**Kick-off: UV disinfection mobile robot**

Hospitals want patient rooms disinfected between stays without a cleaner wheeling lamps about. We will build a robot that drives itself into an empty room, lights the room with UV-C, and drives out. Plan for 300 a year.

**Use**
- 254 nm light, at least 20 W/m² at 1 m from the tower.
- 24 V battery system, 1,700 W in use, 2 hours with the lamps lit. Full recharge within 12 hours.
- At least 1.2 m/s in corridors. 5% slopes, also freshly mopped, and 10 mm door sills.
- It must stop for people at full speed, and the lamps must go out if anyone enters. Safety functions to PL d, ISO 13849-1.
- One person must be able to push a dead robot away with 150 N or less.
- Hospital technicians change lamps under a 2.4 m ceiling.

**Limits**
- Width 600 mm, height 1,900 mm, mass 160 kg. It must turn on the spot within a 1.2 m circle.
- Indoors only. It is wiped with disinfectant, never hosed, and its outside sees its own UV-C.

**Charging dock (exists, stays as it is)**
- 15 A through two sprung brushes at 72 mm centres. They press up against the robot's underside, 39 mm above the floor and 54 mm behind its nose.

**Money**
- Build cost €20,000. All tooling together €100,000.

**Who makes it**
We are a mid-sized equipment builder with machining, sheet-metal, welding and assembly shops. Regional suppliers offer casting, forging, plastics moulding and forming, extrusion, rubber, printing, springs, glass, coating and electronics.

---

**How much light, and what it costs in battery**

I take a fifth of the lamp power as 254 nm light leaving the tower. Eight 180 W tubes then give 1,440 × 0.2 = 288 W. A line source 0.97 m long gives about 0.088 W/m² per watt at 1 m from its axis, so 25 W/m². Six tubes give 19 and fail. Tubes of 1.5 m would need fewer sockets, but above a 612 mm housing they pass the 1,900 mm limit. So: eight tubes, 1,015 mm long, fixed in a ring of 116 mm radius.

Inverter and ballasts pass about 88%, so at 180 W each the lamps would draw 1,440 / 0.88 = 1,640 W, and the controls' 132 W would take the robot past 1,700. The ballasts therefore run each lamp at 170 W: 1,360 / 0.88 = 1,545 W, or 64 A, and 24 W/m². Packs of 24 V and 40 Ah hold 0.96 kWh. Three last 2.88 / 1.7 = 1.7 h, too short. Five take 200 / 15 = 13.3 h on the dock, too long. Four give 2.26 h and charge in about 11 h.

**Where four packs go**

All four in the base would be lowest. But one 180 mm pack with its straps takes 236 mm, so two abreast take 416. The chassis has 282 mm between its walls, and with its wheels moved right out to the 600 mm limit it would have 362. One pack therefore lies on its side in the base, above the motors, and three stand on the deck. Under it, the drive's highest point rises to about 117 mm at full bump; the battery tray starts at 121.

**Turning on the spot**

With the drive wheels at one end, 305 mm from the middle, the far end would sweep a radius of about 790 mm. I put them at mid-length, with a caster pair 305 mm ahead and another behind. The outermost corner of the trim then sweeps 507 mm, a 1.01 m circle.

Six wheels on a rigid base lose their drive at the foot of a ramp: on 5% the middle hangs 305 × 0.05 / 2 = 7.6 mm. Each drive wheel therefore has its own swing arm with 15 mm of travel up and down. A 2.1 N/mm spring, compressed by 65 mm, pushes with 136 N at 202 mm from the pivot. The wheel is at 130 mm, so the tyre gets 212 N, and about 265 N with the arm's weight. A rubber-sleeved pin in a slot of the chassis wall ends the travel.

**Torque, grip and bearings**

| Case, 140 kg | Force at floor | Per wheel |
|---|---|---|
| 5% slope, 0.5 m/s², 2% rolling | 166 N | 5.2 N m |
| Front casters on a 10 mm sill | 0.65 × 421 = 274 N | 8.6 N m |

The motor's 0.68 N m through 15:1 at 90% gives 9 N m continuous. The gearmotor peaks at 18 and the controller is limited to 12. At 230 rpm a 125 mm wheel runs at 1.5 m/s.

If the robot ever stands on its two drive wheels alone, each takes 690 N. The tyre's centre is 31.5 mm outside the outer bearing and the bearings are 21.5 mm apart, so the outer one carries 690 × 53 / 21.5 = 1.7 kN. A 6005 has a static rating of about 6.5 kN. The gearbox shaft floats in a hollow axle, so the wheel load stays off the gearbox.

**Chassis and frame for 300 a year**

Castings would need patterns and machining for every change. Laser-cut S235, folded and welded, needs only jigs: 4 mm walls and 8 mm caster plates. The pivot bores are 0.25 mm wider than the shaft, so that it passes bosses tilted by welding. The 5 mm deck carries tapped holes instead of loose nuts.

Above it, three folded 3 mm aluminium panels carry a steel top plate. They also take heat from the ballasts and computer, and stay bare to earth them.

**The tower**

The mast is a 6063 extrusion, an octagon 140 mm across flats with 3 mm walls. Bending hardly loads it: 137 N at 1.5 m is 141 N m at its foot, about 3 MPa. Its size comes from its other duties: eight flats for the mirrors, and a bore for cables and for air to the camera in the cap. A bent-sheet mast would need long seams and added screw bosses; here four screw ports come with the die.

Pulling a 1,015 mm tube straight up past the upper plate at 1,585 needs 2.6 m of height. Instead each lamp has a gate in that plate. Lamp and sleeve rise 26 mm and leave sideways.

**Skin within the tooling money**

An injection tool for one 0.9 m cover could take most of the €100,000. Vacuum-formed 3 mm ABS needs only simple tools. It asks for 3° of draft, trimmed edges and bonded blocks for the screws. Seals fill the housing's seams, and paint shields the ABS from UV-C. The cap is rotomoulded, because it is a drum with a recess.

**Seeing people**

Two safety scanners hang head down at opposite corners, their plane 194 mm high. Braking from 1.3 m/s at 1 m/s² takes 0.85 m, and 0.3 s of delay adds 0.39 m. Down a mopped slope it brakes only half as hard, so the largest field is 2.7 m. A bought PL d safety controller compares two speed readings per wheel, holds the robot to 1.3 m/s and picks the field.

Six infrared presence sensors, four in the cap and two under the deck, cut the lamp contactor and the ballast enable. The operator arms the robot, leaves, hangs its tablet on the closed door and starts there. A lost tablet signal also puts the lamps out. The stop button stands on the nose; I take a fist on it as 300 N and back the panel there.

**Bought power parts, cables and cooling**

Stock 230 V twin ballasts with adjustable lamp power, behind a 2 kW inverter, spare us developing a 24 V ballast for 1,200 pieces a year. The path has 25 mm² cable, a 100 A fuse, and a contactor with a precharge unit.

Motor leads hang in loops for the arm's travel. Base wiring rises through a deck hatch and a grommet; lamp leads are PTFE. Inverter and ballasts lose about 200 W in the housing and the computer up to 40 W, which needs some 70 m³/h for a 10 K rise. Two 80 mm fans draw air through deck slots, and a third blows up the mast. Each of the two blows out through 45 holes of 7 mm; the flow has to be measured, and the vents enlarged if it falls short.

**Dock and dead robot**

Copper contacts sit in an acetal block under the nose, 72 mm apart and 38.8 mm high, behind a ramp for the brushes. A pull knob behind an opening in the rear skirt frees both brakes by Bowden cables and disables drives and lamps.

**Building and servicing it**

Weld and coat the chassis. Add casters, bench-built drives, base battery, power board and motor controller. Then come deck, scanners, skirts, battery bank, frame, inverter, tower, lamps, cap and covers.

The skirts come off with the robot on its wheels. For a battery change, both side shells and the right panel come off, and the bank slides out with the tower in place.

**Check**

- Light: missed by calculation. The 24 W/m² hold 1 m from the tower's axis; 1 m from its lamps, 1.13 m from the axis, there are 272 × 0.071 = 19.3 W/m² of the 20 needed. Lamps or mirrors must give about 4% more light from the same power; then to be tested.
- 24 V, 2 h: met by calculation, 3.84 / 1.677 = 2.29 h at the highest draw of 1,677 W. A tenth of ageing brings that to 2.06 h; packs that have lost 13% fall short and must be replaced by then.
- 1,700 W: not shown yet, only 23 W under with each lamp at 170 W and the controls at up to 132 W: 8 × 170 / 0.88 + 132 = 1,677 W. At 180 W it would be 1,768 W. The 88% is an estimate, so the lamp power must be set by the draw measured on the first robot.
- Recharge within 12 h: not certain yet, about 11 h on the dock at full current. Controls left on would take up to 5.5 of the 15 A, and then it could last 17 h. So the power board puts them to sleep on the dock until the packs are full, at 0.5 A or less: 160 / 14.5 = 11.0 h. Switching the power button off and on wakes the robot sooner. How much the slower end of the charge adds has to be measured; 1 h is left for it. The slower 10 A cable charger takes 16 h, a miss: it must give 15 A, with a bigger fuse and leads, unless the buyer wants the 12 h only on the dock.
- Speed: met, 1.25 m/s against 1.2. That is just under the 1.3 m/s above which the safety controller stops the drives, the limit that mopped slopes need; the drives could reach 1.5 m/s.
- 5% slope, mopped: met by calculation at steady speed. The worst case is reversing up from the ramp's foot, where each tyre carries 227 / (1 + 0.3 × 62.5 / 130) = 198 N. At friction 0.3 both grip with 119 N, against 96 N needed. That leaves 23 / 140 = 0.16 m/s² for starting, so the controller's ramp of 0.5 m/s² must be lowered there, or the wheels spin.
- 10 mm sill: missed from rest, to be tested with a run-up. The worst moment is when the drive wheels meet the sill: they need friction of 0.65 and 265 × 130 / 96 × 0.034 = 12.2 N m each, just over the controller's limit. So it backs off and takes sills at 0.5 m/s: 17.5 J, against 13.7 J to lift the whole robot by 10 mm. The side feet pass over a sill with 2 mm to spare if the robot meets it squarely. At a slant of about 7° one front caster still stands on the sill while the opposite foot crosses it, and the lean can lower that foot by 125 × 10 / 300 = 4 mm, onto the sill. So the robot takes sills within 2° of square, where both front casters are down again before a foot crosses; the test must include that slant.
- Stopping at full speed: to be tested, on the level and downhill on a mopped 5% slope. There braking unloads each tyre to 265 / (1 + 0.3 × 62.5 / 130) = 232 N, so at friction 0.3 both hold 139 N. Less 69 N of slope, that is 0.5 m/s². From 1.5 m/s the robot would need 2.25 m, 0.45 m for the delay and 0.25 m for scanner error, together 2.95 m, and the front scanner, 0.11 m behind the nose, sees only 3 m. So the safety controller holds the robot to 1.3 m/s everywhere, with the largest field at 2.7 m: 1.69 + 0.39 + 0.25 = 2.33 m. By the same sum 0.8 and 0.3 m/s need 1.13 and 0.43 m, and their fields are 1.3 and 0.5 m. PL d is still open for these stops: the motor controller and the encoders have no stated safety rating, so the whole chain has to be worked out to ISO 13849-1.
- Lamps out, PL d: missed so far; the logic is defined but not yet programmed, and each presence sensor has a single output with no stated safety rating. Close over the nose, the cap's lip hides a zone from the upper sensors. Safety radars rated PL d must replace all six and cover that zone; their number, places and cost have to be worked out, and a trial must show that people behind a thin wall don't put the lamps out.
- Pushing it dead: about 100 N estimated on the level; to be tested. Missed up a 5% slope, where the weight adds 69 N: 169 N against 150, so drives and casters must drag at least 19 N less, or the buyer be asked whether slopes count here. Missed also on a 10 mm sill, where the front casters need 274 N from rest: a loose ramp must be supplied, or the buyer asked whether sills count here.
- Lamp change under 2.4 m: met. The cap rises highest, to about 1,800 mm as it clears the camera; a lamp's top rises to 1,636 mm.
- Width 590 of 600 mm, height 1,710 of 1,900 mm, mass 140 of 160 kg, turning circle 1.01 of 1.2 m: met.
- Indoor use, wiping, own UV-C: to be tested, on the paint and on the unpainted plastics such as window, light covers and buttons. The base is open underneath.
- Dock: met, contacts at 38.8 mm for sprung brushes at 39, 72 mm apart and 54 mm behind the nose.
- Cost and tooling: not costed; a priced parts list and tool quotes are needed before release. Formed covers, laser-cut steel and stock ballasts serve them.

Weak spot: on its casters alone, a sideways push at 1.5 m would tip the robot at about 1,373 × 0.15 / 1.5 = 137 N, or at about 103 N if the casters on that side have swivelled inward by their 38 mm trail, and two casters lift earlier. A fifth more resistance would take 28 kg of ballast and break the mass limit. So four fixed feet catch it, 12 mm off the floor and 275 mm out under the 590 mm skirt. They are 8 mm steel, welded to the chassis walls and the caster plates. They touch at a lean of 12 / 125 = 0.096 rad, which takes 48 mm if the centre of gravity is 0.5 m up, as I assume: 1,373 × 0.227 / 1.5 = 208 N. A test must show 150 N, the brief's limit for a push.

The model doesn't have the radars yet. The robot can't be released without them and the programmed safety logic. The camera's temperature and the dock relay's coil voltage need measuring on the first robot.

design.py (build123d, millimetres) builds the pieces and their assembly, and ends with product, the parts list, where each made piece names the folder of its shop programs. Its other words: bodies: what moves as one, the first standing still; joins: how the copies of a body hold; joints: a tree, each at 0 in the pose drawn; stops: copies that meet at the end of a range; couples: gears, screws, belts and cables; rolls: how it runs on the floor; springs: their two ends; cables: drawn only; order: each copy with the way it comes from, and how far; show: about six seconds of the product at work; along: threaded on before the wire is fixed; yearly: how many are made in a year; spec: the ratings, loads, sizes and flows of such a product; drives: what moves each axis; harnesses: wires and cables with their ends, holds and runs, cut to length. Part 1 of 5:

FILE: design.py
"""Self-driving UV-C disinfection robot: a six-wheeled base, a battery housing and a tower of eight lamps. The nose points to -y."""

import functools
import math

from build123d import *


LENGTH, WIDTH, HEIGHT = 930, 590, 1710
SIDES = (1, -1)  # the robot's left (+x), then its right
UP, DOWN, LEFT, RIGHT, FORE, AFT = (0, 0, 1), (0, 0, -1), (1, 0, 0), (-1, 0, 0), (0, -1, 0), (0, 1, 0)

# Fasteners
CLEAR = {3: 3.4, 4: 4.5, 5: 5.5, 6: 6.6, 8: 9, 10: 11}  # ISO 273, medium
PITCH = {3: 0.5, 4: 0.7, 5: 0.8, 6: 1, 8: 1.25, 10: 1.5, 22: 1}
CAP_HEAD = {3: 5.5, 4: 7, 5: 8.5, 6: 10, 8: 13, 10: 16}  # ISO 4762
HEX_KEY = {3: 2.5, 4: 3, 5: 4, 6: 5, 8: 6, 10: 8}
CLINCH_HOLE, BUTTON_HOLE, GROMMET_HOLE, LEAD_HOLE = 6.4, 22.5, 30, 9  # M5 clinch nut; IEC 60947-5-1 button; open grommet; cable bush
DRIVER_HOLE, BLADE_HOLE = 10, 7  # for a straight driver, in metal and in the skirts

# Skin: vacuum-formed ABS
WALL, DRAFT = 3, 3
LEAN = math.tan(math.radians(DRAFT))
SKIRT_Z0, SKIRT_Z1, SKIRT_EDGE_R, SKIRT_SEAM_Y = 45, 172, 14, 120
TRIM_T, TRIM_H, CLIP_L, CLIP_H = 2, 13, 40, 30
SKIRT_PLAN = (WIDTH / 2 - TRIM_T, LENGTH / 2 - TRIM_T, (110, 6), (90, 6))  # half width, half length, (corner radius, bow angle) at nose and tail
SHELL_Z0, SHELL_HALF_W, SHELL_HALF_L = 218, 248, 456
SHELL_PLAN = (SHELL_HALF_W, SHELL_HALF_L, (160, 9), (70, 8))
ROOF = [(-445, 426), (0, 558), (445, 605)]  # y, z of the arc along the middle
ROOF_CROWN, CREASE_R = 3500, 9
COLLAR_Z, COLLAR_R, COLLAR_SLOPE, COLLAR_BLEND = 612, 141, 24, 10
SEAM_X, SEAM_GAP = 70, 2
SEAM_LAP, SEAM_LAP_T, SEAM_SINK, SEAL_SQUEEZE = 12, 1.5, 1, 0.3  # a T-section seal fills and underlaps each seam, a wedge seal the collar
VENT_Y, VENT_Z, VENT_D, VENT_PITCH, VENT_COUNT = 280, 528, 7, 10, (9, 5)
STOP_Y = -393
ARMING_Y = 330
TABLET_Z, TABLET, POCKET_H, POCKET_BACK, POCKET_FLARE = 370, (110, 187, 9), 115, 3, (2, 12)
RAIL_L, RAIL_W, RAIL_Y = 40, 26, (-195, 275)  # bonded inside the shells
GLUE_GAP = 0.1
SEAM_TAB, BACKING_D, BACKING_BOND = (40, 45, 6), 70, 0.35  # they carry a blow on the stop button
SEAM_TAB_X, SEAM_TAB_STEP = 80, (17, 1)  # the step passes under the seal

# Wheels
WHEEL_D, WHEEL_W, TRACK, HUB_D = 125, 32, 445, 105
AXLE_Z = WHEEL_D / 2
CASTER_X, CASTER_Y, CASTER_TRAIL, CASTER_H, CASTER_PLATE_T = 150, 305, 38, 150, 4
CASTER_HOLES = (60, 80)  # EN 12532 top plate

# Welded chassis
CHASSIS_X, CHASSIS_Y, CHASSIS_CORNER, CHASSIS_T, SIDE_WALL_Y = 145, 340, 50, 4, 262
EDGE_BREAK = 0.3  # on both faces of the side walls' outline, which a hand meets under the skirt
PLATE_T, PLATE_X, PLATE_Y0, PLATE_Y1 = 8, 200, 222, 400
PLATE_TOP = CASTER_H + PLATE_T
TRAY_Z, TRAY_T, TRAY_Y, TRAY_LIP = 121, 3, 15, 27
DECK_Z, DECK_T = 222, 5
DECK_TOP = DECK_Z + DECK_T
POST, POST_Y, DOWEL_Y = (20, 40, 44), 235, 217
POST_X = CHASSIS_X - CHASSIS_T - POST[0] / 2
HATCH = (-58, 108, -332, -240)
BATTERY_WELL = (-120, 120, -135, 152)  # once the bank is out, the base pack and its straps lift out through the deck
DECK_GROMMET = (98, 180)
SKIRT_BOSSES, EAR_W = [(221, 237), (80, 384)], 30  # screwed from above: with the robot on its wheels, a hex key reaches them in the scanners' slot
SKIRT_FIXINGS = [(side * x, way * y) for way in (-1, 1) for x, y in SKIRT_BOSSES for side in SIDES]
JACK_AT, JACK_HOLE = (190, 238), 12  # four jacking points in the caster plates, for a jack's pin or a lifting eye
FOOT_X, FOOT_Z, FOOT_W, FOOT_R = 275, 12, 28, 3  # where a leaning robot's side feet meet the floor; they pass a 10 mm sill that is met within 2 degrees of square

# Suspension
PIVOT_Y, PIVOT_D, PIVOT_L = -130, 20, 456
ARM_X, ARM_T, ARM_TAIL, ARM_RANGE = 150, 8, 124, (-6.6, 6.6)  # 15 down and 15 up at the wheel; the foot of a 1:12 ramp asks for 12.7 down
TUBE_D, TUBE_BORE, TUBE_L, BUSH_L, BUSH_FLANGE, END_PLAY = 32, 24, 78, 20, 2, 0.5
BOSS_D, BOSS_L, BOSS_SPIGOT, BOSS_SCREW_Z, BOSS_BORE = 36, 16, 26, -9, 20.25  # the shaft passes bosses that welding has tilted by 0.7 degrees
SPRING_X, SPRING_Y, SPRING_D, SPRING_WIRE, SPRING_COILS, SPRING_FREE = 181, 72, 35, 3, 12, 155  # 2.1 N/mm: 265 N on each tyre, 190 at full droop; the casters bear three fifths of the weight
TAB_Z, TAB_W, TENON_W, SEAT_T, PEG_D = 46, 36, 20, 3, 10
SPRING_Z0, SPRING_Z1 = TAB_Z + PLATE_T + SEAT_T, CASTER_H - SEAT_T
BUFFER_Y, BUFFER_Z, BUFFER_D, BUFFER_L, BUFFER_PLAY, SLEEVE_PIN_D, SLEEVE_PIN_L = 76, 82, 22, 14, 2, 12, 16

# Wheel drive, along its axis from the arm's inner face
GEAR_RATIO, GEAR_PILOT, GEAR_PILOT_H, GEAR_PCD, GEAR_SHAFT, SOCKET_PLAY = 15, 50, 2.5, 70, 14, 0.1  # the shaft floats in the axle by more than pilot and run-out offset it
GEARBOX_END, MOTOR_END, BRAKE_END, ENCODER_END = -56, -106, -130, -144
MOTOR_D, BRAKE_D, ENCODER_D = 68, 58, 42
RELEASE_Z, RELEASE_W, RELEASE_SEAT_D, RELEASE_R, RELEASE_STROKE, BOWDEN_D, BOWDEN_STOP = -128, 6, 54, 33.5, 10, 4, 24  # the brake's hand release
BEARING_BORE, BEARING_D, BEARING_W, SPACER_L, SPACER_D = 25, 47, 12, 9.5, 30  # 6005-2RS
WAVE_FITTED = 1.5  # a wave washer takes up the arm plate's tolerance in the stack of outer rings
BEARING_Z = tuple(GEAR_PILOT_H + WAVE_FITTED + SPACER_L + k * (SPACER_L + BEARING_W) for k in range(2))
SEAL_Z, SEAL_D, SEAL_W = BEARING_Z[1] + BEARING_W, 42, 7  # DIN 3760 30 x 42 x 7
HOUSING_Z0, HOUSING_Z1, HOUSING_D, FLANGE_D, FLANGE_T = 0.5, 55, 56, 82, 8
HUB_Z, HUB_BORE, HUB_SEAT, HUB_RECESS = TRACK / 2 - WHEEL_W / 2 - ARM_X, 20, 24, 50
HUB_HOLES, HUB_HOLE_D, HUB_HOLE_R = 6, 14, 39
AXLE_Z0, AXLE_Z1, AXLE_SOCKET, AXLE_KEYWAY, CHIP_HOLE = 5, HUB_Z + HUB_SEAT - 0.5, 26, 23, 5.5
KEY_W, KEY_L, KEY_Z, KEY_DEPTH, HUB_KEYWAY = 6, 18, 68, 3.5, 12.8  # DIN 6885 A 6 x 6 x 18
GEAR_KEY_W, GEAR_KEYWAY = 5, 9.3  # DIN 6885 A 5 x 5
WASHER_D, WASHER_T, END_TAP, END_DRILL = 32, 3, 16, 21

# Charging and status lights
DOCK_Y, DOCK_Z, DOCK_BLOCK, DOCK_RAMP = -421, 39, (112, 66, 16), (20, 15)  # the dock's brushes pass under the trim and meet a ramp: length, degrees
CONTACT_X, CONTACT_Y, CONTACT, CONTACT_SINK = 36, -411, (30, 36, 8), 7.8
CONTACT_BUSH_D, CONTACT_FLANGE = 9, 1.5
DOCK_SCREWS, DOCK_FEET = [(0, -418), (0, -440)], [(-9, -372), (9, -372)]
INLET_Y, INLET_Z, INLET_FEET = 445, 118, [(-42, 382), (45, 382), (120, 382)]
SOCKET_X, POWER_X, ISOLATOR_X, RELEASE_X = 115, 70, 28, -42
INLET_X, INLET_HOLE, INLET_MARGIN = (SOCKET_X, POWER_X, ISOLATOR_X), 30, 22
RELEASE_Y, RELEASE_STEM, HAND_HOLE = 423, 32, (88, 68, 20)  # the skirt's opening leaves 30 on each side of the knob and 20 above and below; 29 are free behind it
LIGHT_Z, SIDE_LIP_Z, END_LIP_Z, END_LIP_X, LIGHT_LEAD_Y = 180, 195, 165, -90, -175
SIDE_LIGHT, END_LIGHT = ((-270, 330), 68, (-200, 0, 200), SIDE_LIP_Z), ((-170, 90), 26, (-65, 65), END_LIP_Z)  # ends, depth, screws along and up

# Batteries and power
BATTERY, POLE_Z, POLE_H = (85, 270, 180), (115, 155), 12  # plus, minus
PAD_T, PAD_FITTED, PACK_PLAY, SHEET_T = 6, 4, 0.7, 2  # soft foam, 10 kPa as fitted
BANK_Y, BANK_Z = -60, DECK_TOP + TRAY_T + PAD_FITTED
BANK_X = [k * BATTERY[0] for k in (-1, 0, 1)]
BASE_BATTERY_Z = TRAY_Z + TRAY_T + PAD_FITTED
STRAP_W, STRAP_T, STRAP_SPAN, BASE_STRAP_X, BANK_STRAP_X, BANK_STRAP_SPAN = 30, 3, 140, 108, 149, 160
# Only the maker's service changes packs. With both side shells and the right side panel off, the tower stands on the other two panels;
# a long driver frees the straps through the top plate, and the unplugged bank slides out sideways on its cradle.
BUS_Y, BUS, BUS_LUG_X, BUS_LINK_X = BANK_Y + BATTERY[1] / 2 + POLE_H, (240, 20, 8), 43, 108
LINK_FUSE_DROP, LINK_FUSE_H = 30, 18
BUS_COVER, BUS_COVER_DROP, COVER_POST_H = (270, 104, 2), 14, 30
SWITCH_Y, FUSE_X, FUSE_SPAN, FUSE_H, FUSE_FEET = 182, 18, 50, 28, 96
CONTACTOR_X, CONTACTOR_SPAN, CONTACTOR_H, CONTACTOR_FEET, LINK_T = -85, 28, 58, 74, 3
PRECHARGE, PRECHARGE_AT, PRECHARGE_EARS = (56, 36, 26), (-45, 243), (74, 0)
INVERTER, INVERTER_AT, INVERTER_FEET = (280, 90, 190), (-80, 345), (220, 106)
INVERTER_POLE_X, INVERTER_POLE_Z = (-19, 37), 150
INVERTER_EARTHS = [(-45, 55), (-70, 165)]  # x, z on its front
DECK_EARTH, SHELF_EARTHS, LAMP_PLATE_EARTH = (-110, 235), [(-149, 208), (55, -165)], (33, -80)

# Safety controller, and the sensors that hang under the deck
SAFETY, SAFETY_AT, SAFETY_EARS = (130, 70, 45), (20, -383), (148, 50)
PRESENCE_AT = [(150, -385), (-150, 423)]  # in the two corners that have no scanner: they watch the floor close by, below the view from the cap
FLOOR_CAMERA, FLOOR_CAMERA_AT, FLOOR_CAMERA_SCREWS, USB_HOLE = (90, 26, 23), (62, -431), 60, 16  # sees the floor from 0.4 m ahead, and a table's edge from 1 m

# Upper frame
FRAME_X, FRAME_Y0, FRAME_Y1, FRAME_TOP, PANEL_T, PANEL_R, PANEL_FLANGE = 165, -202, 190, 464, 3, 4, 30
PANEL_SCREW_Y, FRONT_PANEL_W, FRONT_SCREW_X, FLANGE_SCREW = (-175, 0, 175), 230, (-90, 90), 20
TOP_T, SHELF_X, SHELF_Y0, SHELF_Y1 = 5, 198, 225, 335
SHELF_Z = FRAME_TOP + TOP_T
SHELF_GROMMETS = [(-10, -46), (108, 160), (-108, 160)]
EAR_T = 2
BALLAST, BALLAST_Y, BALLAST_Z, BALLAST_EARS = (136, 130, 52), 80, 365, (60, 146)
COMPUTER, COMPUTER_Z, COMPUTER_EARS = (160, 105, 45), 390, (178, 70)
ROUTER, ROUTER_Z, ROUTER_EARS = (90, 60, 32), 295, (108, 0)
CONTROLLER, CONTROLLER_Y, CONTROLLER_HOLES = (190, 54, 32), 288, (140, 36)
SPEAKER, SPEAKER_Y, SPEAKER_EARS = (70, 32, 36), 314, (88, 0)
FAN, FAN_T, FAN_HOLES, FAN_Z, FAN_FOOT = 80, 25, 71.5, 524, 30
MAST_FAN_Y = 12  # a third fan blows up the mast, over the camera and out at the cap's rim
CUFF, CUFF_OPENING, CUFF_T = 105, FAN - 1, 12
STANDOFF_H, BOARD_T = 10, 1.6
POWER_BOARD, POWER_BOARD_Y = (200, 110), -270
POWER_BOARD_HOLES = [(x, y) for x in (-93, 0, 93) for y in (-36, 38)]
LAMP_BOARD, LAMP_BOARD_Y = (130, 80), 230
LAMP_BOARD_HOLES = [(x, y) for x in (-59, 59) for y in (-34, 34)]

# Tower
LAMPS, LAMP_R, LAMP_D, SLEEVE_D = 8, 116, 19, 25
LAMP_STEP = 360 / LAMPS
LAMP_PLATE_T, LOWER_PLATE_R, UPPER_PLATE_R, UPPER_PLATE_Z = 5, 136.5, 135.5, 1580
LOWER_PLATE_Z, TOWER_TOP = COLLAR_Z - LAMP_PLATE_T, UPPER_PLATE_Z + LAMP_PLATE_T
LAMP_L, SLEEVE_L = 1015, TOWER_TOP - LOWER_PLATE_Z - 2  # the sleeve has 2 of end play and the lamp slides in the upper ring
LAMP_LIFT, LAMP_GATE = 26, SLEEVE_D + 1  # lamp and sleeve lift out of the holder and leave sideways, through a gate in the upper plate
MAST_AF, MAST_WALL, PORT_R, PORT_D, PORT_BORE, PORT_SLIT, PORT_TAP = 140, 3, 66, 13, 6.8, 3, 24
MIRROR_T, MIRROR_FLAT, MIRROR_WING, MIRROR_FOLD, MIRROR_END = 0.8, 32, 26, 50, 12
HEM_R, HEM_L = MIRROR_T, 4  # an open hem turns each long cut edge behind the mirror
RING_D, RING_FLANGE_D, RING_FLANGE_T, RING_FITTED, RING_GRIP, LIP_GRIP = 29, 33, 2, 1.6, 0.4, 0.2
HOLDER_EARS, HOLDER_H, LAMP_SINK = 50, 28, 12  # G10q
PILLAR_R, PILLAR_D, COVER_SCREW_R, RETAINER_T = 86, 14, 124, 3
RETAINER_SCREW_R, RETAINER_SPAN = LAMP_R * math.cos(math.pi / LAMPS), 2 * LAMP_R * math.sin(math.pi / LAMPS)
AIR_SLOT, AIR_SLOT_Y, AIR_HOLE_D, AIR_HOLE_X = (66, 22), -39, 24, 38  # from the mast into the cap
CAP_Z, CAP_R, CAP_EDGE_R, EYE_FLOOR_R, EYE_MOUTH_R = 1578, 140, 14, 3, 6
EYE_Z, EYE = 1646, [(72, 200, 44, 10), (142, 390, 64, 28)]  # the recess at its floor and its mouth: distance forward, width, height, corner
WINDOW_T, CAMERA, CAMERA_Y, CAMERA_SCREWS, CAMERA_FOOT_Y, CAMERA_HOLE_Y = 2, (124, 30, 40), -26, 50, -7, 22
WINDOW_W, EYE_SENSOR_X = 130, 82  # a presence sensor at each end of the recess
REAR_SENSOR_ANGLE, DIMPLE_R, DIMPLE_DEPTH, DIMPLE_SLOPE = 45, 18, 3, 30  # two more look aft, abeam and straight down, each from a flat seat
CAP_PLUG_X, CAP_PLUG_Y = -48, 45  # the sensors' plug pair under the cap's roof
GASKET, GASKET_FITTED = (28, 22.2, 3), 2.3  # under each sensor's nut: the inside of a rotomoulded wall strays


# ---------------------------------------------------------------- shared features


def facing(point, normal, x_dir=None):
    """A plane through the point, square to the normal."""
    return Plane(origin=point, z_dir=normal, x_dir=x_dir or ((0, 0, 1) if abs(Vector(normal).X) > 0.5 else (1, 0, 0)))


def on(point, normal=UP, x_dir=None):
    """The place of a piece whose z runs along the normal."""
    return facing(point, normal, x_dir).location


def level(z):
    return Plane.XY.offset(z)


def corners(dx, dy, x=0, y=0):
    """A rectangular hole pattern; a span of 0 gives a pair."""
    return sorted({(x + a * dx / 2, y + b * dy / 2) for a in SIDES for b in SIDES})


def circle_of(r, count, start=0):
    return [(r * math.cos(a), r * math.sin(a)) for a in (math.radians(start + 360 * k / count) for k in range(count))]


def pegs(points, d, z0, z1, plane=Plane.XY, mode=Mode.ADD):
    with BuildSketch(plane.offset(z0)) as circles:
        with Locations(*points):
            Circle(d / 2)
    extrude(circles.sketch, amount=z1 - z0, dir=plane.z_dir, mode=mode)


def holes(points, d, z0, z1, plane=Plane.XY):
    pegs(points, d, z0, z1, plane, Mode.SUBTRACT)


def pad(w, h, z0, z1, r=0, at=((0, 0),), plane=Plane.XY, mode=Mode.ADD):
    with BuildSketch(plane.offset(z0)) as outline:
        with Locations(*at):
            RectangleRounded(w, h, r) if r else Rectangle(w, h)
    extrude(outline.sketch, amount=z1 - z0, dir=plane.z_dir, mode=mode)


def pocket(w, h, z0, z1, r=0, at=((0, 0),), plane=Plane.XY):
    pad(w, h, z0, z1, r, at, plane, Mode.SUBTRACT)


def outline_of(points, plane=Plane.XY, r=0):
    """A polygon, drawn anticlockwise, with rounded corners."""
    turn = sum(a[0] * b[1] - b[0] * a[1] for a, b in zip(points, points[1:] + points[:1]))
    with BuildSketch(plane) as outline:
        Polygon(*(points if turn > 0 else points[::-1]), align=None)
        if r:
            fillet(outline.vertices(), r)
    return outline.sketch


def turned(profile, mode=Mode.ADD):
    """Revolves (diameter, z) points about Z."""
    revolve(outline_of([(d / 2, z) for d, z in profile], Plane.XZ), Axis.Z, mode=mode)


def blind_thread(plane, d, thread, depth):
    """A tapped hole that enters against the plane's normal, with its tap drill and the drill's point."""
    core = round(d - PITCH[d] + 0.01, 1)
    holes([(0, 0)], d, -thread, 0, plane)
    holes([(0, 0)], core, -depth, 0, plane)
    with Locations(plane.offset(-depth)):
        Cone(0, core / 2, 0.3 * core, align=(Align.CENTER, Align.CENTER, Align.MAX), mode=Mode.SUBTRACT)


def folded(path, t, r, plane):
    """The section of bent sheet: path is its middle line, r the inside radius."""
    points = [Vector(*p) for p in path]
    ways = [(b - a).normalized() for a, b in zip(points, points[1:])]
    normals = [Vector(-w.Y, w.X) for w in ways]
    mitres = [normals[0], *((a + b) / (1 + a.dot(b)) for a, b in zip(normals, normals[1:])), normals[-1]]
    skins = {side: [p + m * (side * t / 2) for p, m in zip(points, mitres)] for side in SIDES}
    with BuildSketch(plane) as section:
        Polygon(*skins[-1], *skins[1][::-1], align=None)
        for k in range(1, len(points) - 1):
            for side in SIDES:
                inside = side * ways[k - 1].cross(ways[k]).Z > 0
                fillet(section.vertices().sort_by_distance(skins[side][k])[0], r if inside else r + t)
    return section.sketch


def ring(d, bore, length):
    with BuildPart() as part:
        turned([(bore, 0), (d, 0), (d, length), (bore, length)])
    return part.part


def cased_unit(size, ears, fins=0):
    """A bought electronic unit: a case on a base plate with screw ears."""
    w, h, depth = size
    with BuildPart() as part:
        pad(max(w, ears[0] + 14), max(h, ears[1] + 14), 0, EAR_T, 3)
        pad(w, h, EAR_T, depth, 3)
        holes(corners(*ears), CLEAR[5], 0, EAR_T)
        if fins:
            pocket(5, h / 2, depth - 3, depth, at=[(10 * (k - (fins - 1) / 2), h / 5) for k in range(fins)])
    return part.part


# ---------------------------------------------------------------- skin


def plan(sizes, inset, z):
    """The outline from above: straight flanks, round corners, bowed nose and tail."""
    half_w, half_l, *ends = sizes
    arcs = []
    for way, (r, bow) in zip((-1, 1), ends):
        a = math.radians(bow)
        x, y = half_w - r, half_l - r - (half_w - r) * math.tan(a / 2)
        arcs.append([(x + (r - inset) * math.sin(t), way * (y + (r - inset) * math.cos(t))) for t in (a, math.pi / 4, math.pi / 2)])
    with BuildSketch(level(z)) as outline:
        with BuildLine():
            for way, arc in zip((-1, 1), arcs):
                ThreePointArc(arc[0], (0, way * (half_l - inset)), (-arc[0][0], arc[0][1]))
                for side in SIDES:
                    ThreePointArc(*[(side * x, y) for x, y in arc])
            for side in SIDES:
                Line(*[(side * arc[2][0], arc[2][1]) for arc in arcs])
        make_face()
    return outline.sketch


def leaning(sizes, foot, inset, z0, z1, mode=Mode.ADD):
    """The outline lofted from z0 to z1, leaning in by the draft from its full size at foot."""
    loft([plan(sizes, inset + (z - foot) * LEAN, z) for z in (z0, z1)], ruled=True, mode=mode)


RIDGE = Edge.make_three_point_arc(*[(0, y, z) for y, z in ROOF])


def roof_plane(y):
    """Tangent to the roof on its middle line."""
    out = Vector(0, y - RIDGE.arc_center.Y, math.sqrt(RIDGE.radius**2 - (y - RIDGE.arc_center.Y) ** 2))
    return facing(RIDGE.arc_center + out, out.normalized())


def collar_radius(z, inset=0):
    slope = math.radians(COLLAR_SLOPE)
    return COLLAR_R + (COLLAR_Z - z) * math.tan(slope) - inset / math.cos(slope)


TAIL_PLANE = facing((0, SHELL_HALF_L - (TABLET_Z - SHELL_Z0) * LEAN, TABLET_Z), (0, 1, LEAN), RIGHT)
TABLET_PLUG_AT, TABLET_PLUG_D = (0, 95), 12


def vent_plane(side):
    return facing((side * (SHELL_HALF_W - (VENT_Z - SHELL_Z0) * LEAN), VENT_Y, VENT_Z), (side, 0, LEAN), AFT)


VENT_HOLES = [(at.position.X, at.position.Y) for at in GridLocations(VENT_PITCH, VENT_PITCH, *VENT_COUNT)]


@functools.cache
def housing_body(inset=0, past=0):
    """The white housing as one solid; inset gives the room inside, which runs past both rims."""
    centre, ridge = RIDGE.arc_center, RIDGE.arc_center.Z + RIDGE.radius
    axis = Axis(centre, LEFT)
    with BuildPart() as roof:
        with BuildSketch(Plane.XZ.offset(-centre.Y), mode=Mode.PRIVATE) as crown:
            with Locations((0, ridge - ROOF_CROWN)):
                Circle(ROOF_CROWN - inset)
            with Locations((0, ridge - 250)):
                Rectangle(700, 600, mode=Mode.INTERSECT)
        revolve(crown.sketch.rotate(axis, -5), axis, 40)
    with BuildPart() as body:
        leaning(SHELL_PLAN, SHELL_Z0, inset, SHELL_Z0 - past, COLLAR_Z + 20)
        add(roof.part, mode=Mode.INTERSECT)
        fillet(body.faces().sort_by(Axis.Z)[-1].edges(), CREASE_R - inset)
        root, rim = ROOF[0][1], COLLAR_Z + past
        revolve(outline_of([(0, root), (collar_radius(root, inset), root), (collar_radius(rim, inset), rim), (0, rim)], Plane.YZ), Axis.Z)
        top = max((f for f in body.faces() if f.inner_wires()), key=lambda f: f.area)
        fillet(top.inner_wires()[0].edges(), COLLAR_BLEND + inset)
    return body.part


def housing_slice(x0, x1, y0, y1):
    """The part of the hollow housing between the seams."""
    add(housing_body())
    add(housing_body(WALL, 5), mode=Mode.SUBTRACT)
    pad(abs(x1 - x0), y1 - y0, 0, HEIGHT, at=[((x0 + x1) / 2, (y0 + y1) / 2)], mode=Mode.INTERSECT)


@functools.cache
def make_left_shell():
    with BuildPart() as part:
        housing_slice(SEAM_X + SEAM_GAP / 2, WIDTH, -LENGTH, LENGTH)
        holes(VENT_HOLES, VENT_D, -2 * WALL, WALL, vent_plane(1))
    return part.part


def mirrored(left):
    with BuildPart() as part:
        mirror(left, Plane.YZ)
    return part.part


def make_right_shell():
    return mirrored(make_left_shell())


PANEL_HALF_W = SEAM_X - SEAM_GAP / 2


def make_nose_panel():
    with BuildPart() as part:
        housing_slice(-PANEL_HALF_W, PANEL_HALF_W, -LENGTH, 0)
        holes([(0, 0)], BUTTON_HOLE, -2 * WALL, WALL, roof_plane(STOP_Y))
    return part.part


def make_tail_panel():
    with BuildPart() as part:
        housing_slice(-PANEL_HALF_W, PANEL_HALF_W, 0, LENGTH)
        holes([(0, 0)], BUTTON_HOLE, -2 * WALL, WALL, roof_plane(ARMING_Y))
        holes([TABLET_PLUG_AT], TABLET_PLUG_D + 1, -2 * WALL, WALL, TAIL_PLANE)
    return part.part


@functools.cache
def seam_seal(way):
    """Bought T-section, stuck under a middle panel's left edge; the side shell slides over its other wing and squeezes its stem."""
    foot, middle = DECK_TOP + 1, [(SEAM_X, way * LENGTH / 2)]
    with BuildPart() as stem:
        add(housing_body(SEAM_SINK, 5))
        pad(SEAM_GAP + 2 * SEAL_SQUEEZE, LENGTH, foot, LOWER_PLATE_Z, at=middle, mode=Mode.INTERSECT)
    with BuildPart() as part:
        add(housing_body(WALL, 5))
        pad(SEAM_LAP, LENGTH, foot, LOWER_PLATE_Z, at=middle, mode=Mode.INTERSECT)
        add(stem.part)
        add(housing_body(WALL + SEAM_LAP_T, 5), mode=Mode.SUBTRACT)
    return part.part


def make_left_nose_seal():
    return seam_seal(-1)


def make_right_nose_seal():
    return mirrored(seam_seal(-1))


def make_left_tail_seal():
    return seam_seal(1)


def make_right_tail_seal():
    return mirrored(seam_seal(1))


def make_collar_seal():
    """Bought wedge section on the lower lamp plate's rim; the four covers close on it."""
    heights = (LOWER_PLATE_Z, COLLAR_Z)
    with BuildPart() as part:
        turned([(2 * (collar_radius(z, WALL) + SEAL_SQUEEZE), z) for z in heights] + [(2 * LOWER_PLATE_R, z) for z in heights[::-1]])
    return part.part


@functools.cache
def skirt_body(inset=0, past=0):
    with BuildPart() as body:
        leaning(SKIRT_PLAN, SKIRT_Z0, inset, SKIRT_Z0 - past, SKIRT_Z1 - inset)
        fillet(body.faces().sort_by(Axis.Z)[-1].edges(), SKIRT_EDGE_R - inset)
    return body.part


def waist(gap):
    """The chassis from above, grown by the gap."""
    x, y, cut = CHASSIS_X + gap, CHASSIS_Y + gap, CHASSIS_CORNER + gap * (2 - math.sqrt(2))
    half = [(x, y - cut), (x - cut, y), (cut - x, y), (-x, y - cut)]
    return half + [(-a, -b) for a, b in half]


WAIST_GAP, WAIST_R = 3, 6


def skirt_opening(way):
    """Round the chassis, with a lane under the side diffuser by which the skirt slides past its scanner's head."""
    (x, corner_y), (corner_x, y), *_ = waist(WAIST_GAP)
    (head_x, head_y), r = SCANNER_AT, SCANNER_HEAD_D / 2 + WAIST_GAP
    past_seam = way * SKIRT_SEAM_Y - 8
    edge = [(head_x + r, head_y), (head_x + r, past_seam), (-x, past_seam), (-x, corner_y), (-corner_x, y), (head_x - r, y), (head_x - r, head_y)]
    edge = [(way * a, way * b) for a, b in edge]
    with BuildSketch() as opening:
        with BuildLine():
            Polyline(*edge)
            ThreePointArc(edge[-1], (way * head_x, way * (head_y + r)), edge[0])
        make_face()
        fillet([opening.vertices().sort_by_distance((*at, 0))[0] for at in edge[3:6]], WAIST_R)
    return opening.sketch


def skirt_top_holes(way):
    """Size and places: wide holes for its own screws, and those through which a driver reaches the shells' screws."""
    return [(d, [at for at in places if way * at[1] > 0]) for d, places in ((CLEAR[6], SKIRT_FIXINGS), (BLADE_HOLE, SHELL_SCREWS))]


def skirt_half(way):
    add(skirt_body())
    add(skirt_body(WALL, 5), mode=Mode.SUBTRACT)
    extrude(skirt_opening(way), amount=DECK_Z, dir=UP, mode=Mode.SUBTRACT)
    for d, places in skirt_top_holes(way):
        holes(places, d, SKIRT_Z1 - 2 * WALL, SKIRT_Z1 + 1)
    split(bisect_by=facing((0, SKIRT_SEAM_Y + way * 0.5, 0), (0, way, 0)))


def make_front_skirt():
    with BuildPart() as part:
        skirt_half(-1)
    return part.part


def make_rear_skirt():
    with BuildPart() as part:
        skirt_half(1)
        holes([(x, INLET_Z) for x in INLET_X], INLET_HOLE, -LENGTH, -INLET_Y, Plane.XZ)
        pocket(*HAND_HOLE[:2], -LENGTH, -INLET_Y, HAND_HOLE[2], [(RELEASE_X, INLET_Z)], Plane.XZ)
    return part.part


def edge_trim(way):
    """Bought U-section bumper on the skirt's lower edge."""
    z0, z1 = SKIRT_Z0 - TRIM_T, SKIRT_Z0 - TRIM_T + TRIM_H
    with BuildPart() as part:
        leaning(SKIRT_PLAN, z0, -TRIM_T, z0, z1)
        leaning(SKIRT_PLAN, SKIRT_Z0, 0, SKIRT_Z0, z1, Mode.SUBTRACT)
        leaning(SKIRT_PLAN, SKIRT_Z0, WALL, SKIRT_Z0, z1 - 4)
        leaning(SKIRT_PLAN, SKIRT_Z0, WALL + 1.5, z0, z1, Mode.SUBTRACT)
        split(bisect_by=facing((0, SKIRT_SEAM_Y + way * (CLIP_L / 2 + 0.5), 0), (0, way, 0)))
    return part.part


def make_front_trim():
    return edge_trim(-1)


def make_rear_trim():
    return edge_trim(1)


def make_skirt_clip():
    """Keeps the two skirts in line at their seam."""
    with BuildPart() as part:
        pad(WALL + 2 * TRIM_T, CLIP_L, -TRIM_T, CLIP_H - TRIM_T)
        fillet(part.edges().filter_by(Axis.X).group_by(Axis.Z)[-1], 8)
        pocket(WALL + 3 * GLUE_GAP, CLIP_L, -GLUE_GAP, CLIP_H)
    return part.part


SKIRT_BOSS_D, SKIRT_BOSS_H = 20, SKIRT_Z1 - WALL - GLUE_GAP - PLATE_TOP


def make_skirt_boss():
    return ring(SKIRT_BOSS_D, CLEAR[6], SKIRT_BOSS_H)


def block_section(inner, outer, height, lean):
    """A bonded block's section about its insert: the outer face leans as the cover does."""
    return [(-inner, 0), (outer, 0), (outer - height * math.tan(math.radians(lean)), height), (-inner, height)]


BLOCK_H, BLOCK_L = 14, 16
SHELL_BLOCK = (block_section(RAIL_W / 2, RAIL_W / 2, BLOCK_H, DRAFT), RAIL_L, 6)  # section, length, insert's hole
COLLAR_BLOCK = (block_section(8, collar_radius(LOWER_PLATE_Z - BLOCK_H, WALL + 0.25) - COVER_SCREW_R, BLOCK_H, COLLAR_SLOPE), BLOCK_L, 5)
CAP_BLOCK = (block_section(8, CAP_R - WALL - 0.3 - COVER_SCREW_R, BLOCK_H, 0), BLOCK_L, 5)


def bonded_block(section, length, hole):
    with BuildPart() as part:
        extrude(outline_of(section, Plane.YZ), amount=length / 2, both=True)
        holes([(0, 0)], hole, 0, BLOCK_H)
    return part.part


def make_shell_block():
    return bonded_block(*SHELL_BLOCK)


def make_collar_block():
    return bonded_block(*COLLAR_BLOCK)


def make_cap_block():
    return bonded_block(*CAP_BLOCK)


def make_seam_tab():
    """Bonded under a side shell's edge; the middle panel comes to rest on it when its button is struck."""
    (width, length, t), (step_w, step_t) = SEAM_TAB, SEAM_TAB_STEP
    with BuildPart() as part:
        pad(width, length, -t, 0)
        pocket(step_w, length, -step_t, 0, at=[((step_w - width) / 2, 0)])
    return part.part


def make_button_backing():
    return ring(BACKING_D, BUTTON_HOLE, WALL)


def make_fan_cuff():
    """Closes the gap between fan and vent, so that the air can't turn back."""
    with BuildPart() as part:
        pad(CUFF, CUFF, 0, CUFF_T, 10)
        pocket(CUFF_OPENING, CUFF_OPENING, 0, CUFF_T, 5)
    return part.part


def make_tablet_socket():
    """An open pocket with a flared mouth; its back follows the tail's bow."""
    w, t = TABLET[0] + 1, TABLET[2] + 1
    flare, flare_h = POCKET_FLARE
    r, bow = SHELL_PLAN[3]
    bow_r = r + (SHELL_HALF_W - r) / math.sin(math.radians(bow)) - (TABLET_Z - SHELL_Z0) * LEAN
    with BuildPart() as part:
        pad(w + 9, POCKET_H, -3, POCKET_BACK + t + 4, at=[(0, POCKET_H / 2)])
        fillet(part.edges().filter_by(Axis.Z).group_by(Axis.Y)[0], 6)
        fillet(part.faces().sort_by(Axis.Z)[-1].edges().sort_by(Axis.Y)[:-1], 2)
        pocket(w, 130, POCKET_BACK, POCKET_BACK + t, 4, at=[(0, 69)])
        for y, grow in ((POCKET_H - flare_h, 0), (POCKET_H, 2 * flare)):
            with BuildSketch(facing((0, y, POCKET_BACK + t / 2), AFT)):
                Rectangle(w + grow, t + grow)
        loft(ruled=True, mode=Mode.SUBTRACT)
        pocket(w - 25, 120, t, 2 * t, 14, at=[(0, 95)])
        holes([(0, GLUE_GAP - bow_r)], 2 * bow_r, -POCKET_H - 5, 5, Plane.XZ)
        holes([TABLET_PLUG_AT], TABLET_PLUG_D + 0.2, -3, POCKET_BACK)
    return part.part


def eye_sections(grow):
    """The cap's recess at its floor and at its mouth, grown square to its faces."""
    (near, w0, h0, _), (far, w1, h1, _) = EYE
    slopes = [(b - a) / 2 / (far - near) for a, b in ((w0, w1), (h0, h1))]
    sections = []
    for (forward, w, h, r), back in zip(EYE, (grow, 0)):
        with BuildSketch(Plane.XZ.offset(forward - back)) as section:
            with Locations((0, EYE_Z - CAP_Z)):
                RectangleRounded(*(size + 2 * (grow * math.hypot(1, s) - back * s) for size, s in zip((w, h), slopes)), r + grow)
        sections.append(section.sketch)
    return sections


CAP_SCREWS = circle_of(COVER_SCREW_R, 4, LAMP_STEP / 2)
LENSES, LENS_HOLE = [(-38, 0), (0, 0), (38, 0)], 24
EYE_FLOOR = facing((0, -EYE[0][0], EYE_Z - CAP_Z), FORE)
EYE_SEATS = [EYE_FLOOR.shift_origin(EYE_FLOOR.origin + Vector(side * EYE_SENSOR_X, 0, 0)) for side in SIDES]
REAR_SEATS = [Plane(Rot(0, 0, -side * REAR_SENSOR_ANGLE) * on((0, CAP_R - DIMPLE_DEPTH, EYE_Z - CAP_Z), AFT)) for side in SIDES]


def cap_body(inset=0, past=0):
    with BuildPart() as recess:
        loft(eye_sections(inset), ruled=True)
        fillet(recess.faces().sort_by(Axis.Y)[-1].edges(), EYE_FLOOR_R + inset)
    with BuildPart() as body:
        with BuildSketch(facing((0, 0, -past), UP, AFT)):
            Circle(CAP_R - inset)
        extrude(amount=HEIGHT - CAP_Z - inset + past)
        fillet(body.edges().sort_by(Axis.Z)[-1], CAP_EDGE_R - inset)
        add(recess.part, mode=Mode.SUBTRACT)
        mouth = next(face for face in body.faces() if face.inner_wires()).inner_wires()[0]
        fillet(mouth.edges(), EYE_MOUTH_R - inset)
        slope, rise = math.radians(DIMPLE_SLOPE), 2 * DIMPLE_DEPTH
        floor_r = DIMPLE_R + inset * math.tan(slope / 2)
        with Locations(*[seat.offset(-inset) for seat in REAR_SEATS]):
            Cone(floor_r, floor_r + rise / math.tan(slope), rise, align=(Align.CENTER, Align.CENTER, Align.MIN), mode=Mode.SUBTRACT)
    return body.part


def make_cap():
    with BuildPart() as part:
        add(cap_body())
        add(cap_body(WALL, 5), mode=Mode.SUBTRACT)
        holes(LENSES, LENS_HOLE, -2 * WALL, 1, EYE_FLOOR)
        for seat in EYE_SEATS + REAR_SEATS:
            holes([(0, 0)], BUTTON_HOLE, -2 * WALL, 1, seat)
    return part.part


def make_cap_window():
    """Dark acrylic that passes the depth camera's infrared."""
    *_, h, r = EYE[0]
    with BuildPart() as part:
        pad(WINDOW_W, h - 5, 0, WINDOW_T, r - 1)
    return part.part


def diffuser_section(depth, lip_z):
    """Out from the wall, and up: a hood over the LEDs, with its screw lip above it or under the skirt."""
    if lip_z > LIGHT_Z:
        path = [(1, lip_z + 5), (1, LIGHT_Z + 8), (depth - 1, LIGHT_Z), (depth - 1, SKIRT_Z1 + 1)]
    else:
        path = [(1, lip_z - 4), (1, SKIRT_Z1 + 2), (depth - 1, SKIRT_Z1 + 2), (depth - 1, LIGHT_Z + 3), (0.3, LIGHT_Z + 6)]
    return folded(path, 2, 1, Plane.YZ)


def diffuser(ends, depth, screws, lip_z):
    with BuildPart() as part:
        extrude(Pos(ends[0], 0, 0) * diffuser_section(depth, lip_z), amount=ends[1] - ends[0], dir=LEFT)
        holes([(x, lip_z) for x in screws], CLEAR[3], -3, 1, Plane.XZ)
    return part.part


def make_side_diffuser():
    return diffuser(*SIDE_LIGHT)


def make_end_diffuser():
    """Its lip ends with the wall's flat face."""
    hood = diffuser(*END_LIGHT)
    with BuildPart() as part:
        add(hood)
        pocket(200, 20, 0, SKIRT_Z1 + 1, at=[(END_LIP_X - 100, 0)])
    return part.part


def led_strip(length):
    with BuildPart() as part:
        pad(length, 8, 0, 1)
        pad(5, 5, 1, 2.5, at=[(x - length / 2, 0) for x in range(10, length, 20)])
    return part.part


# ---------------------------------------------------------------- chassis


def swung(y, z, angle):
    """Where a point of the swing arm lies at that angle."""
    at = Vector(y - PIVOT_Y, z - AXLE_Z).rotate(Axis.Z, angle)
    return at.X + PIVOT_Y, at.Y + AXLE_Z


def stop_slot():
    """Clears the buffer on both flanks; only the two ends meet it."""
    short = math.degrees((BUFFER_PLAY - 0.1) / math.dist((BUFFER_Y, BUFFER_Z), (PIVOT_Y, AXLE_Z)))
    travel = Edge.make_three_point_arc(*[swung(BUFFER_Y, BUFFER_Z, a) for a in (ARM_RANGE[0] + short, 0, ARM_RANGE[1] - short)])
    with BuildSketch() as slot:
        SlotArc(travel, BUFFER_D + 2 * BUFFER_PLAY)
    return slot.sketch


def make_side_wall():
    """Drawn flat: x is the robot's y, y its height."""
    half = [(SIDE_WALL_Y, DECK_Z), (SIDE_WALL_Y, PLATE_TOP), (PLATE_Y0, PLATE_TOP), (PLATE_Y0, 140), (190, 108), (190, 55), (175, 40)]
    with BuildPart() as part:
        with BuildSketch():
            add(outline_of(half + [(-y, z) for y, z in half[::-1]]))
            with Locations((0, 58)):
                RectangleRounded(82, 116, 8, mode=Mode.SUBTRACT)  # motor arch
            with Locations((SPRING_Y, CASTER_H + PLATE_T / 2)):
                Rectangle(TENON_W + 0.2, PLATE_T + 0.2, mode=Mode.SUBTRACT)
            add(stop_slot(), mode=Mode.SUBTRACT)
        extrude(amount=CHASSIS_T)
        holes([(PIVOT_Y, AXLE_Z)], BOSS_SPIGOT + 0.2, 0, CHASSIS_T)
        holes([(LIGHT_LEAD_Y, LIGHT_Z)], LEAD_HOLE, 0, CHASSIS_T)
        holes([(y, SIDE_LIP_Z) for y in SIDE_LIGHT[2]], 3, 0, CHASSIS_T)
    return part.part


def make_end_wall():
    middle = waist(-CHASSIS_T / 2)[:4]
    path = [(middle[0][0], SIDE_WALL_Y), *middle, (middle[-1][0], SIDE_WALL_Y)]
    with BuildPart() as part:
        extrude(folded(path, CHASSIS_T, CHASSIS_T, level(PLATE_TOP)), amount=DECK_Z - PLATE_TOP, dir=UP)
        holes([(0, LIGHT_Z)], LEAD_HOLE, -CHASSIS_Y, 0, Plane.XZ)
        holes([(x, END_LIP_Z) for x in END_LIGHT[2]], 3, -CHASSIS_Y, 0, Plane.XZ)
    return part.part


def caster_plate(way):
    pad(2 * PLATE_X, PLATE_Y1 - PLATE_Y0, 0, PLATE_T, 12, [(0, way * (PLATE_Y0 + PLATE_Y1) / 2)])
    pad(2 * SKIRT_BOSSES[0][0] + EAR_W, EAR_W, 0, PLATE_T, 12, [(0, way * SKIRT_BOSSES[0][1])])
    holes([at for side in SIDES for at in corners(*CASTER_HOLES, side * CASTER_X, way * CASTER_Y)], 8, 0, PLATE_T)
    holes([(side * x, way * y) for x, y in SKIRT_BOSSES for side in SIDES], 5, 0, PLATE_T)
    holes(corners(2 * JACK_AT[0], 0, 0, way * JACK_AT[1]), JACK_HOLE, 0, PLATE_T)


POWER_BOARD_FEET = [(x, y + POWER_BOARD_Y) for x, y in POWER_BOARD_HOLES]
CONTROLLER_FEET = corners(*CONTROLLER_HOLES, 0, CONTROLLER_Y)  # both are screwed from below, and come out downward past the battery tray


def make_front_plate():
    with BuildPart() as part:
        caster_plate(-1)
        holes(POWER_BOARD_FEET, CLEAR[3], 0, PLATE_T)
        holes(DOCK_FEET, 5, 0, PLATE_T)
    return part.part


def make_rear_plate():
    with BuildPart() as part:
        caster_plate(1)
        holes(CONTROLLER_FEET, CLEAR[5], 0, PLATE_T)
        holes(INLET_FEET, 5, 0, PLATE_T)
    return part.part


def make_side_foot():
    """Catches the robot when a push from the side tips it; its arm passes above the casters' swing."""
    outer = FOOT_X + FOOT_R
    inner = outer - FOOT_W
    edge = [(CHASSIS_X, 140), (215, 125), (inner, 85), (inner, FOOT_Z), (outer, FOOT_Z), (outer, PLATE_TOP), (CHASSIS_X, PLATE_TOP)]
    with BuildPart() as part:
        extrude(outline_of(edge, Plane.XZ, FOOT_R), amount=PLATE_T / 2, both=True)
    return part.part


def make_motor_controller():
    w, depth, h = CONTROLLER
    with BuildPart() as part:
        pad(w, depth, 0, h, 3)
        pocket(5, depth / 2, h - 3, h, at=[(x, 10) for x in range(-70, 71, 10)])
        holes(corners(*CONTROLLER_HOLES), 5, 0, 10)
    return part.part


def battery_tray(width, t):
    """A floor whose turned-up ends stop the batteries."""
    y = BATTERY[1] / 2 + PACK_PLAY + t / 2
    extrude(folded([(-y, TRAY_LIP), (-y, t / 2), (y, t / 2), (y, TRAY_LIP)], t, t, Plane.YZ), amount=width / 2, both=True)


def make_battery_tray():
    with BuildPart() as part:
        battery_tray(2 * (CHASSIS_X - CHASSIS_T), TRAY_T)
        holes(corners(2 * BASE_STRAP_X, STRAP_SPAN), CLINCH_HOLE, 0, TRAY_T)
    return part.part


POST_SHIFT, POST_TAP, DOWEL_DEPTH, DOWEL_HOLE = -6, 18, 12, 5.97


def make_deck_post():
    with BuildPart() as part:
        pad(POST[0], POST[1], -POST[2], 0, at=[(0, POST_SHIFT)])
        blind_thread(Plane.XY, 10, POST_TAP, POST_TAP + 6)
        holes([(0, DOWEL_Y - POST_Y)], DOWEL_HOLE, -POST[2], 0)
    return part.part


BOSS_OUTSIDE = [(BOSS_D - 1, -BOSS_L), (BOSS_D, 0.5 - BOSS_L), (BOSS_D, 0), (BOSS_SPIGOT, 0), (BOSS_SPIGOT, CHASSIS_T - 0.5), (BOSS_SPIGOT - 1, CHASSIS_T)]
BOSS_INSIDE = [(BOSS_BORE + 1, -BOSS_L), (BOSS_BORE, 0.5 - BOSS_L), (BOSS_BORE, CHASSIS_T - 0.5), (BOSS_BORE + 1, CHASSIS_T)]


def make_pivot_boss():
    with BuildPart() as part:
        turned(BOSS_OUTSIDE + BOSS_INSIDE[::-1])
        holes([(0, BOSS_SCREW_Z)], 6, -BOSS_D, 0, Plane.YZ)
    return part.part


def make_pivot_shaft():
    with BuildPart() as part:
        pegs([(0, 0)], PIVOT_D, -PIVOT_L / 2, PIVOT_L / 2)
        for end in SIDES:
            blind_thread(facing((0, 0, end * PIVOT_L / 2), (0, 0, end)), 8, END_TAP, END_DRILL)
    return part.part


def spring_tab(root, tenon):
    """A lug about the spring's axis, with a tenon for the plate that it is welded to."""
    with BuildPart() as part:
        with BuildSketch():
            Circle(TAB_W / 2)
            Rectangle(root, TAB_W, align=(Align.MAX, Align.CENTER))
            Rectangle(root + tenon, TENON_W, align=(Align.MAX, Align.CENTER))
        extrude(amount=PLATE_T)
        holes([(0, 0)], PEG_D, 0, PLATE_T)
    return part.part


def make_upper_spring_lug():
    return spring_tab(SPRING_X - CHASSIS_X, CHASSIS_T)


def make_lower_spring_lug():
    return spring_tab(SPRING_X - ARM_X - ARM_T, ARM_T - 1)


# ---------------------------------------------------------------- swing arms and wheel drives

GEAR_SCREWS = circle_of(GEAR_PCD / 2, 4, 45)

def make_arm_plate():
    """Drawn flat about the wheel's axis: x is the robot's y."""
    edge = [(PIVOT_Y - 26, -22), (-20, -43), (30, -43), (ARM_TAIL, -22), (ARM_TAIL, 26), (30, 43), (-20, 43), (PIVOT_Y - 26, 22)]
    with BuildPart() as part:
        extrude(outline_of(edge, r=18), amount=ARM_T)
        holes([(PIVOT_Y, 0)], TUBE_D + 0.2, 0, ARM_T)
        holes([(0, 0)], HOUSING_D, 0, ARM_T)
        holes(GEAR_SCREWS, CLEAR[5], 0, ARM_T)
        holes([(BUFFER_Y, BUFFER_Z - AXLE_Z)], 8, 0, ARM_T)
        pocket(TENON_W + 0.2, PLATE_T + 0.2, 0, ARM_T, at=[(SPRING_Y, TAB_Z + PLATE_T / 2 - AXLE_Z)])
    return part.part


TUBE_OUTSIDE = [(TUBE_D, 0), (TUBE_D, TUBE_L - 0.5), (TUBE_D - 1, TUBE_L)]
TUBE_INSIDE = [(TUBE_BORE + 1, 0), (TUBE_BORE, 0.5), (TUBE_BORE, TUBE_L - 0.5), (TUBE_BORE + 1, TUBE_L)]


def make_arm_tube():
    with BuildPart() as part:
        turned(TUBE_OUTSIDE + TUBE_INSIDE[::-1])
    return part.part


BUSH_OUTSIDE = [(TUBE_D - 2, -BUSH_FLANGE), (TUBE_D - 2, 0), (TUBE_BORE + 0.08, 0), (TUBE_BORE + 0.08, BUSH_L - 1), (TUBE_BORE - 0.52, BUSH_L)]  # 0.08 tight
BUSH_INSIDE = [(PIVOT_D + 1.14, -BUSH_FLANGE), (PIVOT_D + 0.14, 0.5 - BUSH_FLANGE), (PIVOT_D + 0.14, BUSH_L - 0.5), (PIVOT_D + 1.14, BUSH_L)]  # pressing in leaves 0.08 of play


def make_pivot_bush():
    with BuildPart() as part:
        turned(BUSH_OUTSIDE + BUSH_INSIDE[::-1])
    return part.part


def make_spring():
    return ring(SPRING_D, SPRING_D - 2 * SPRING_WIRE, SPRING_Z1 - SPRING_Z0)


SEAT_SPIGOT = SPRING_D - 2 * SPRING_WIRE - 1.5
SEAT_OUTSIDE = [(PEG_D - 0.9, -7), (PEG_D + 0.1, -6), (PEG_D + 0.1, 0), (SPRING_D, 0), (SPRING_D, SEAT_T), (SEAT_SPIGOT, SEAT_T), (SEAT_SPIGOT, SEAT_T + 4), (SEAT_SPIGOT - 4, SEAT_T + 10)]


def make_spring_seat():
    with BuildPart() as part:
        turned([(0, SEAT_OUTSIDE[0][1]), *SEAT_OUTSIDE, (0, SEAT_OUTSIDE[-1][1])])
    return part.part


def make_stop_sleeve():
    return ring(SLEEVE_PIN_D, 9, SLEEVE_PIN_L)


def make_stop_buffer():
    return ring(BUFFER_D, SLEEVE_PIN_D, BUFFER_L)


HOUSING_OUTSIDE = [(HOUSING_D - 0.64, HOUSING_Z0), (HOUSING_D - 0.04, HOUSING_Z0 + 0.3), (HOUSING_D - 0.04, ARM_T), (FLANGE_D, ARM_T), (FLANGE_D, ARM_T + FLANGE_T),
                   (HOUSING_D, ARM_T + FLANGE_T), (HOUSING_D, HOUSING_Z1 - 1), (HOUSING_D - 2, HOUSING_Z1)]
PILOT_SEAT_Z = GEAR_PILOT_H + 0.5
HOUSING_INSIDE = [(GEAR_PILOT + 0.6, HOUSING_Z0), (GEAR_PILOT, HOUSING_Z0 + 0.3), (GEAR_PILOT, PILOT_SEAT_Z), (BEARING_D + 1, PILOT_SEAT_Z), (BEARING_D, PILOT_SEAT_Z + 0.5),
                  (BEARING_D, SEAL_Z), (SEAL_D, SEAL_Z), (SEAL_D, HOUSING_Z1 - 1), (SEAL_D + 1, HOUSING_Z1)]  # 50 H7 for the gearbox's pilot, 47 H7 for the bearings


def make_bearing_housing():
    with BuildPart() as part:
        turned(HOUSING_OUTSIDE + HOUSING_INSIDE[::-1])
        holes(GEAR_SCREWS, CLEAR[5], ARM_T, ARM_T + FLANGE_T)
    return part.part


JOURNAL, WHEEL_SEAT = BEARING_BORE + 0.01, HUB_BORE - 0.03  # k5 in the bearings, a slip fit in the hub
AXLE_OUTSIDE = [(SPACER_D - 1, AXLE_Z0), (SPACER_D, AXLE_Z0 + 0.5), (SPACER_D, BEARING_Z[0]), (JOURNAL, BEARING_Z[0]), (JOURNAL, HUB_Z - 1.5), (JOURNAL - 1, HUB_Z - 0.5),
                (WHEEL_SEAT, HUB_Z - 0.5), (WHEEL_SEAT, AXLE_Z1 - 0.5), (WHEEL_SEAT - 1, AXLE_Z1)]
AXLE_INSIDE = [(GEAR_SHAFT + SOCKET_PLAY + 1, AXLE_Z0), (GEAR_SHAFT + SOCKET_PLAY, AXLE_Z0 + 0.5), (GEAR_SHAFT + SOCKET_PLAY, AXLE_Z0 + AXLE_SOCKET)]


def key_outline():
    with BuildSketch(facing((HUB_BORE / 2 - KEY_DEPTH, 0, KEY_Z), LEFT)) as outline:
        SlotOverall(KEY_L, KEY_W)
    return outline.sketch


def make_axle():
    with BuildPart() as part:
        turned([*AXLE_OUTSIDE, (0, AXLE_Z1), (0, AXLE_Z0 + AXLE_SOCKET), *AXLE_INSIDE[::-1]])
        pocket(GEAR_KEYWAY, GEAR_KEY_W, AXLE_Z0, AXLE_Z0 + AXLE_KEYWAY, at=[(GEAR_KEYWAY / 2, 0)])
        holes([(0, AXLE_Z0 + AXLE_KEYWAY)], CHIP_HOLE, 0, JOURNAL, Plane.YZ)  # the blind keyway's chips break off here
        extrude(key_outline(), amount=KEY_W, mode=Mode.SUBTRACT)
        blind_thread(level(AXLE_Z1), 8, END_TAP, END_DRILL)
    return part.part


def make_wheel_key():
    with BuildPart() as part:
        extrude(key_outline(), amount=KEY_W)
    return part.part


def spacer_profile(d, bore):
    """Outside and inside, with a lead-in at the end that goes on first."""
    return [(d, 0), (d, SPACER_L - 0.5), (d - 0.6, SPACER_L)], [(bore, 0), (bore, SPACER_L - 0.3), (bore + 0.6, SPACER_L)]


INNER_SPACER, OUTER_SPACER = spacer_profile(SPACER_D, BEARING_BORE + 0.1), spacer_profile(BEARING_D - 0.1, SEAL_D - 1)


def make_inner_spacer():
    with BuildPart() as part:
        turned(INNER_SPACER[0] + INNER_SPACER[1][::-1])
    return part.part


def make_outer_spacer():
    with BuildPart() as part:
        turned(OUTER_SPACER[0] + OUTER_SPACER[1][::-1])
    return part.part


def make_lip_seal():
    with BuildPart() as part:
        turned([(SEAL_D, 0), (SEAL_D, SEAL_W), (SPACER_D + 1, SEAL_W), (SPACER_D, 3), (SPACER_D, 2), (SPACER_D + 3, 2), (SPACER_D + 4, 5.5), (SEAL_D - 3, 5.5), (SEAL_D - 3, 0)])
    return part.part


HUB_OUTSIDE = [(HUB_D, 0), (HUB_D, WHEEL_W)]
HUB_INSIDE = [(HUB_BORE + 1, 0), (HUB_BORE, 0.5), (HUB_BORE, HUB_SEAT), (HUB_RECESS, HUB_SEAT), (HUB_RECESS + 4, WHEEL_W)]


def make_wheel_hub():
    with BuildPart() as part:
        turned(HUB_OUTSIDE + HUB_INSIDE[::-1])
        pocket(HUB_KEYWAY, KEY_W, 0, HUB_SEAT, at=[(HUB_KEYWAY / 2, 0)])
        holes(circle_of(HUB_HOLE_R, HUB_HOLES), HUB_HOLE_D, 0, WHEEL_W)
    return part.part


def make_tyre():
    with BuildPart() as part:
        pegs([(0, 0)], WHEEL_D, 0, WHEEL_W)
        fillet(part.edges().filter_by(GeomType.CIRCLE), 6)
        holes([(0, 0)], HUB_D, 0, WHEEL_W)
    return part.part


def make_end_washer():
    return ring(WASHER_D, 8.4, WASHER_T)


def make_gearbox():
    """Case and ring gear of the two planetary stages."""
    with BuildPart() as part:
        pad(62, 62, -12, 0, 6)
        pegs([(0, 0)], 60, GEARBOX_END, -12)
        pegs([(0, 0)], GEAR_PILOT - 0.04, 0, GEAR_PILOT_H)
        holes([(0, 0)], 48, GEARBOX_END, -14)
        holes([(0, 0)], 17.06, -14, GEAR_PILOT_H)
        holes(GEAR_SCREWS, 5, -12, 0)
    return part.part
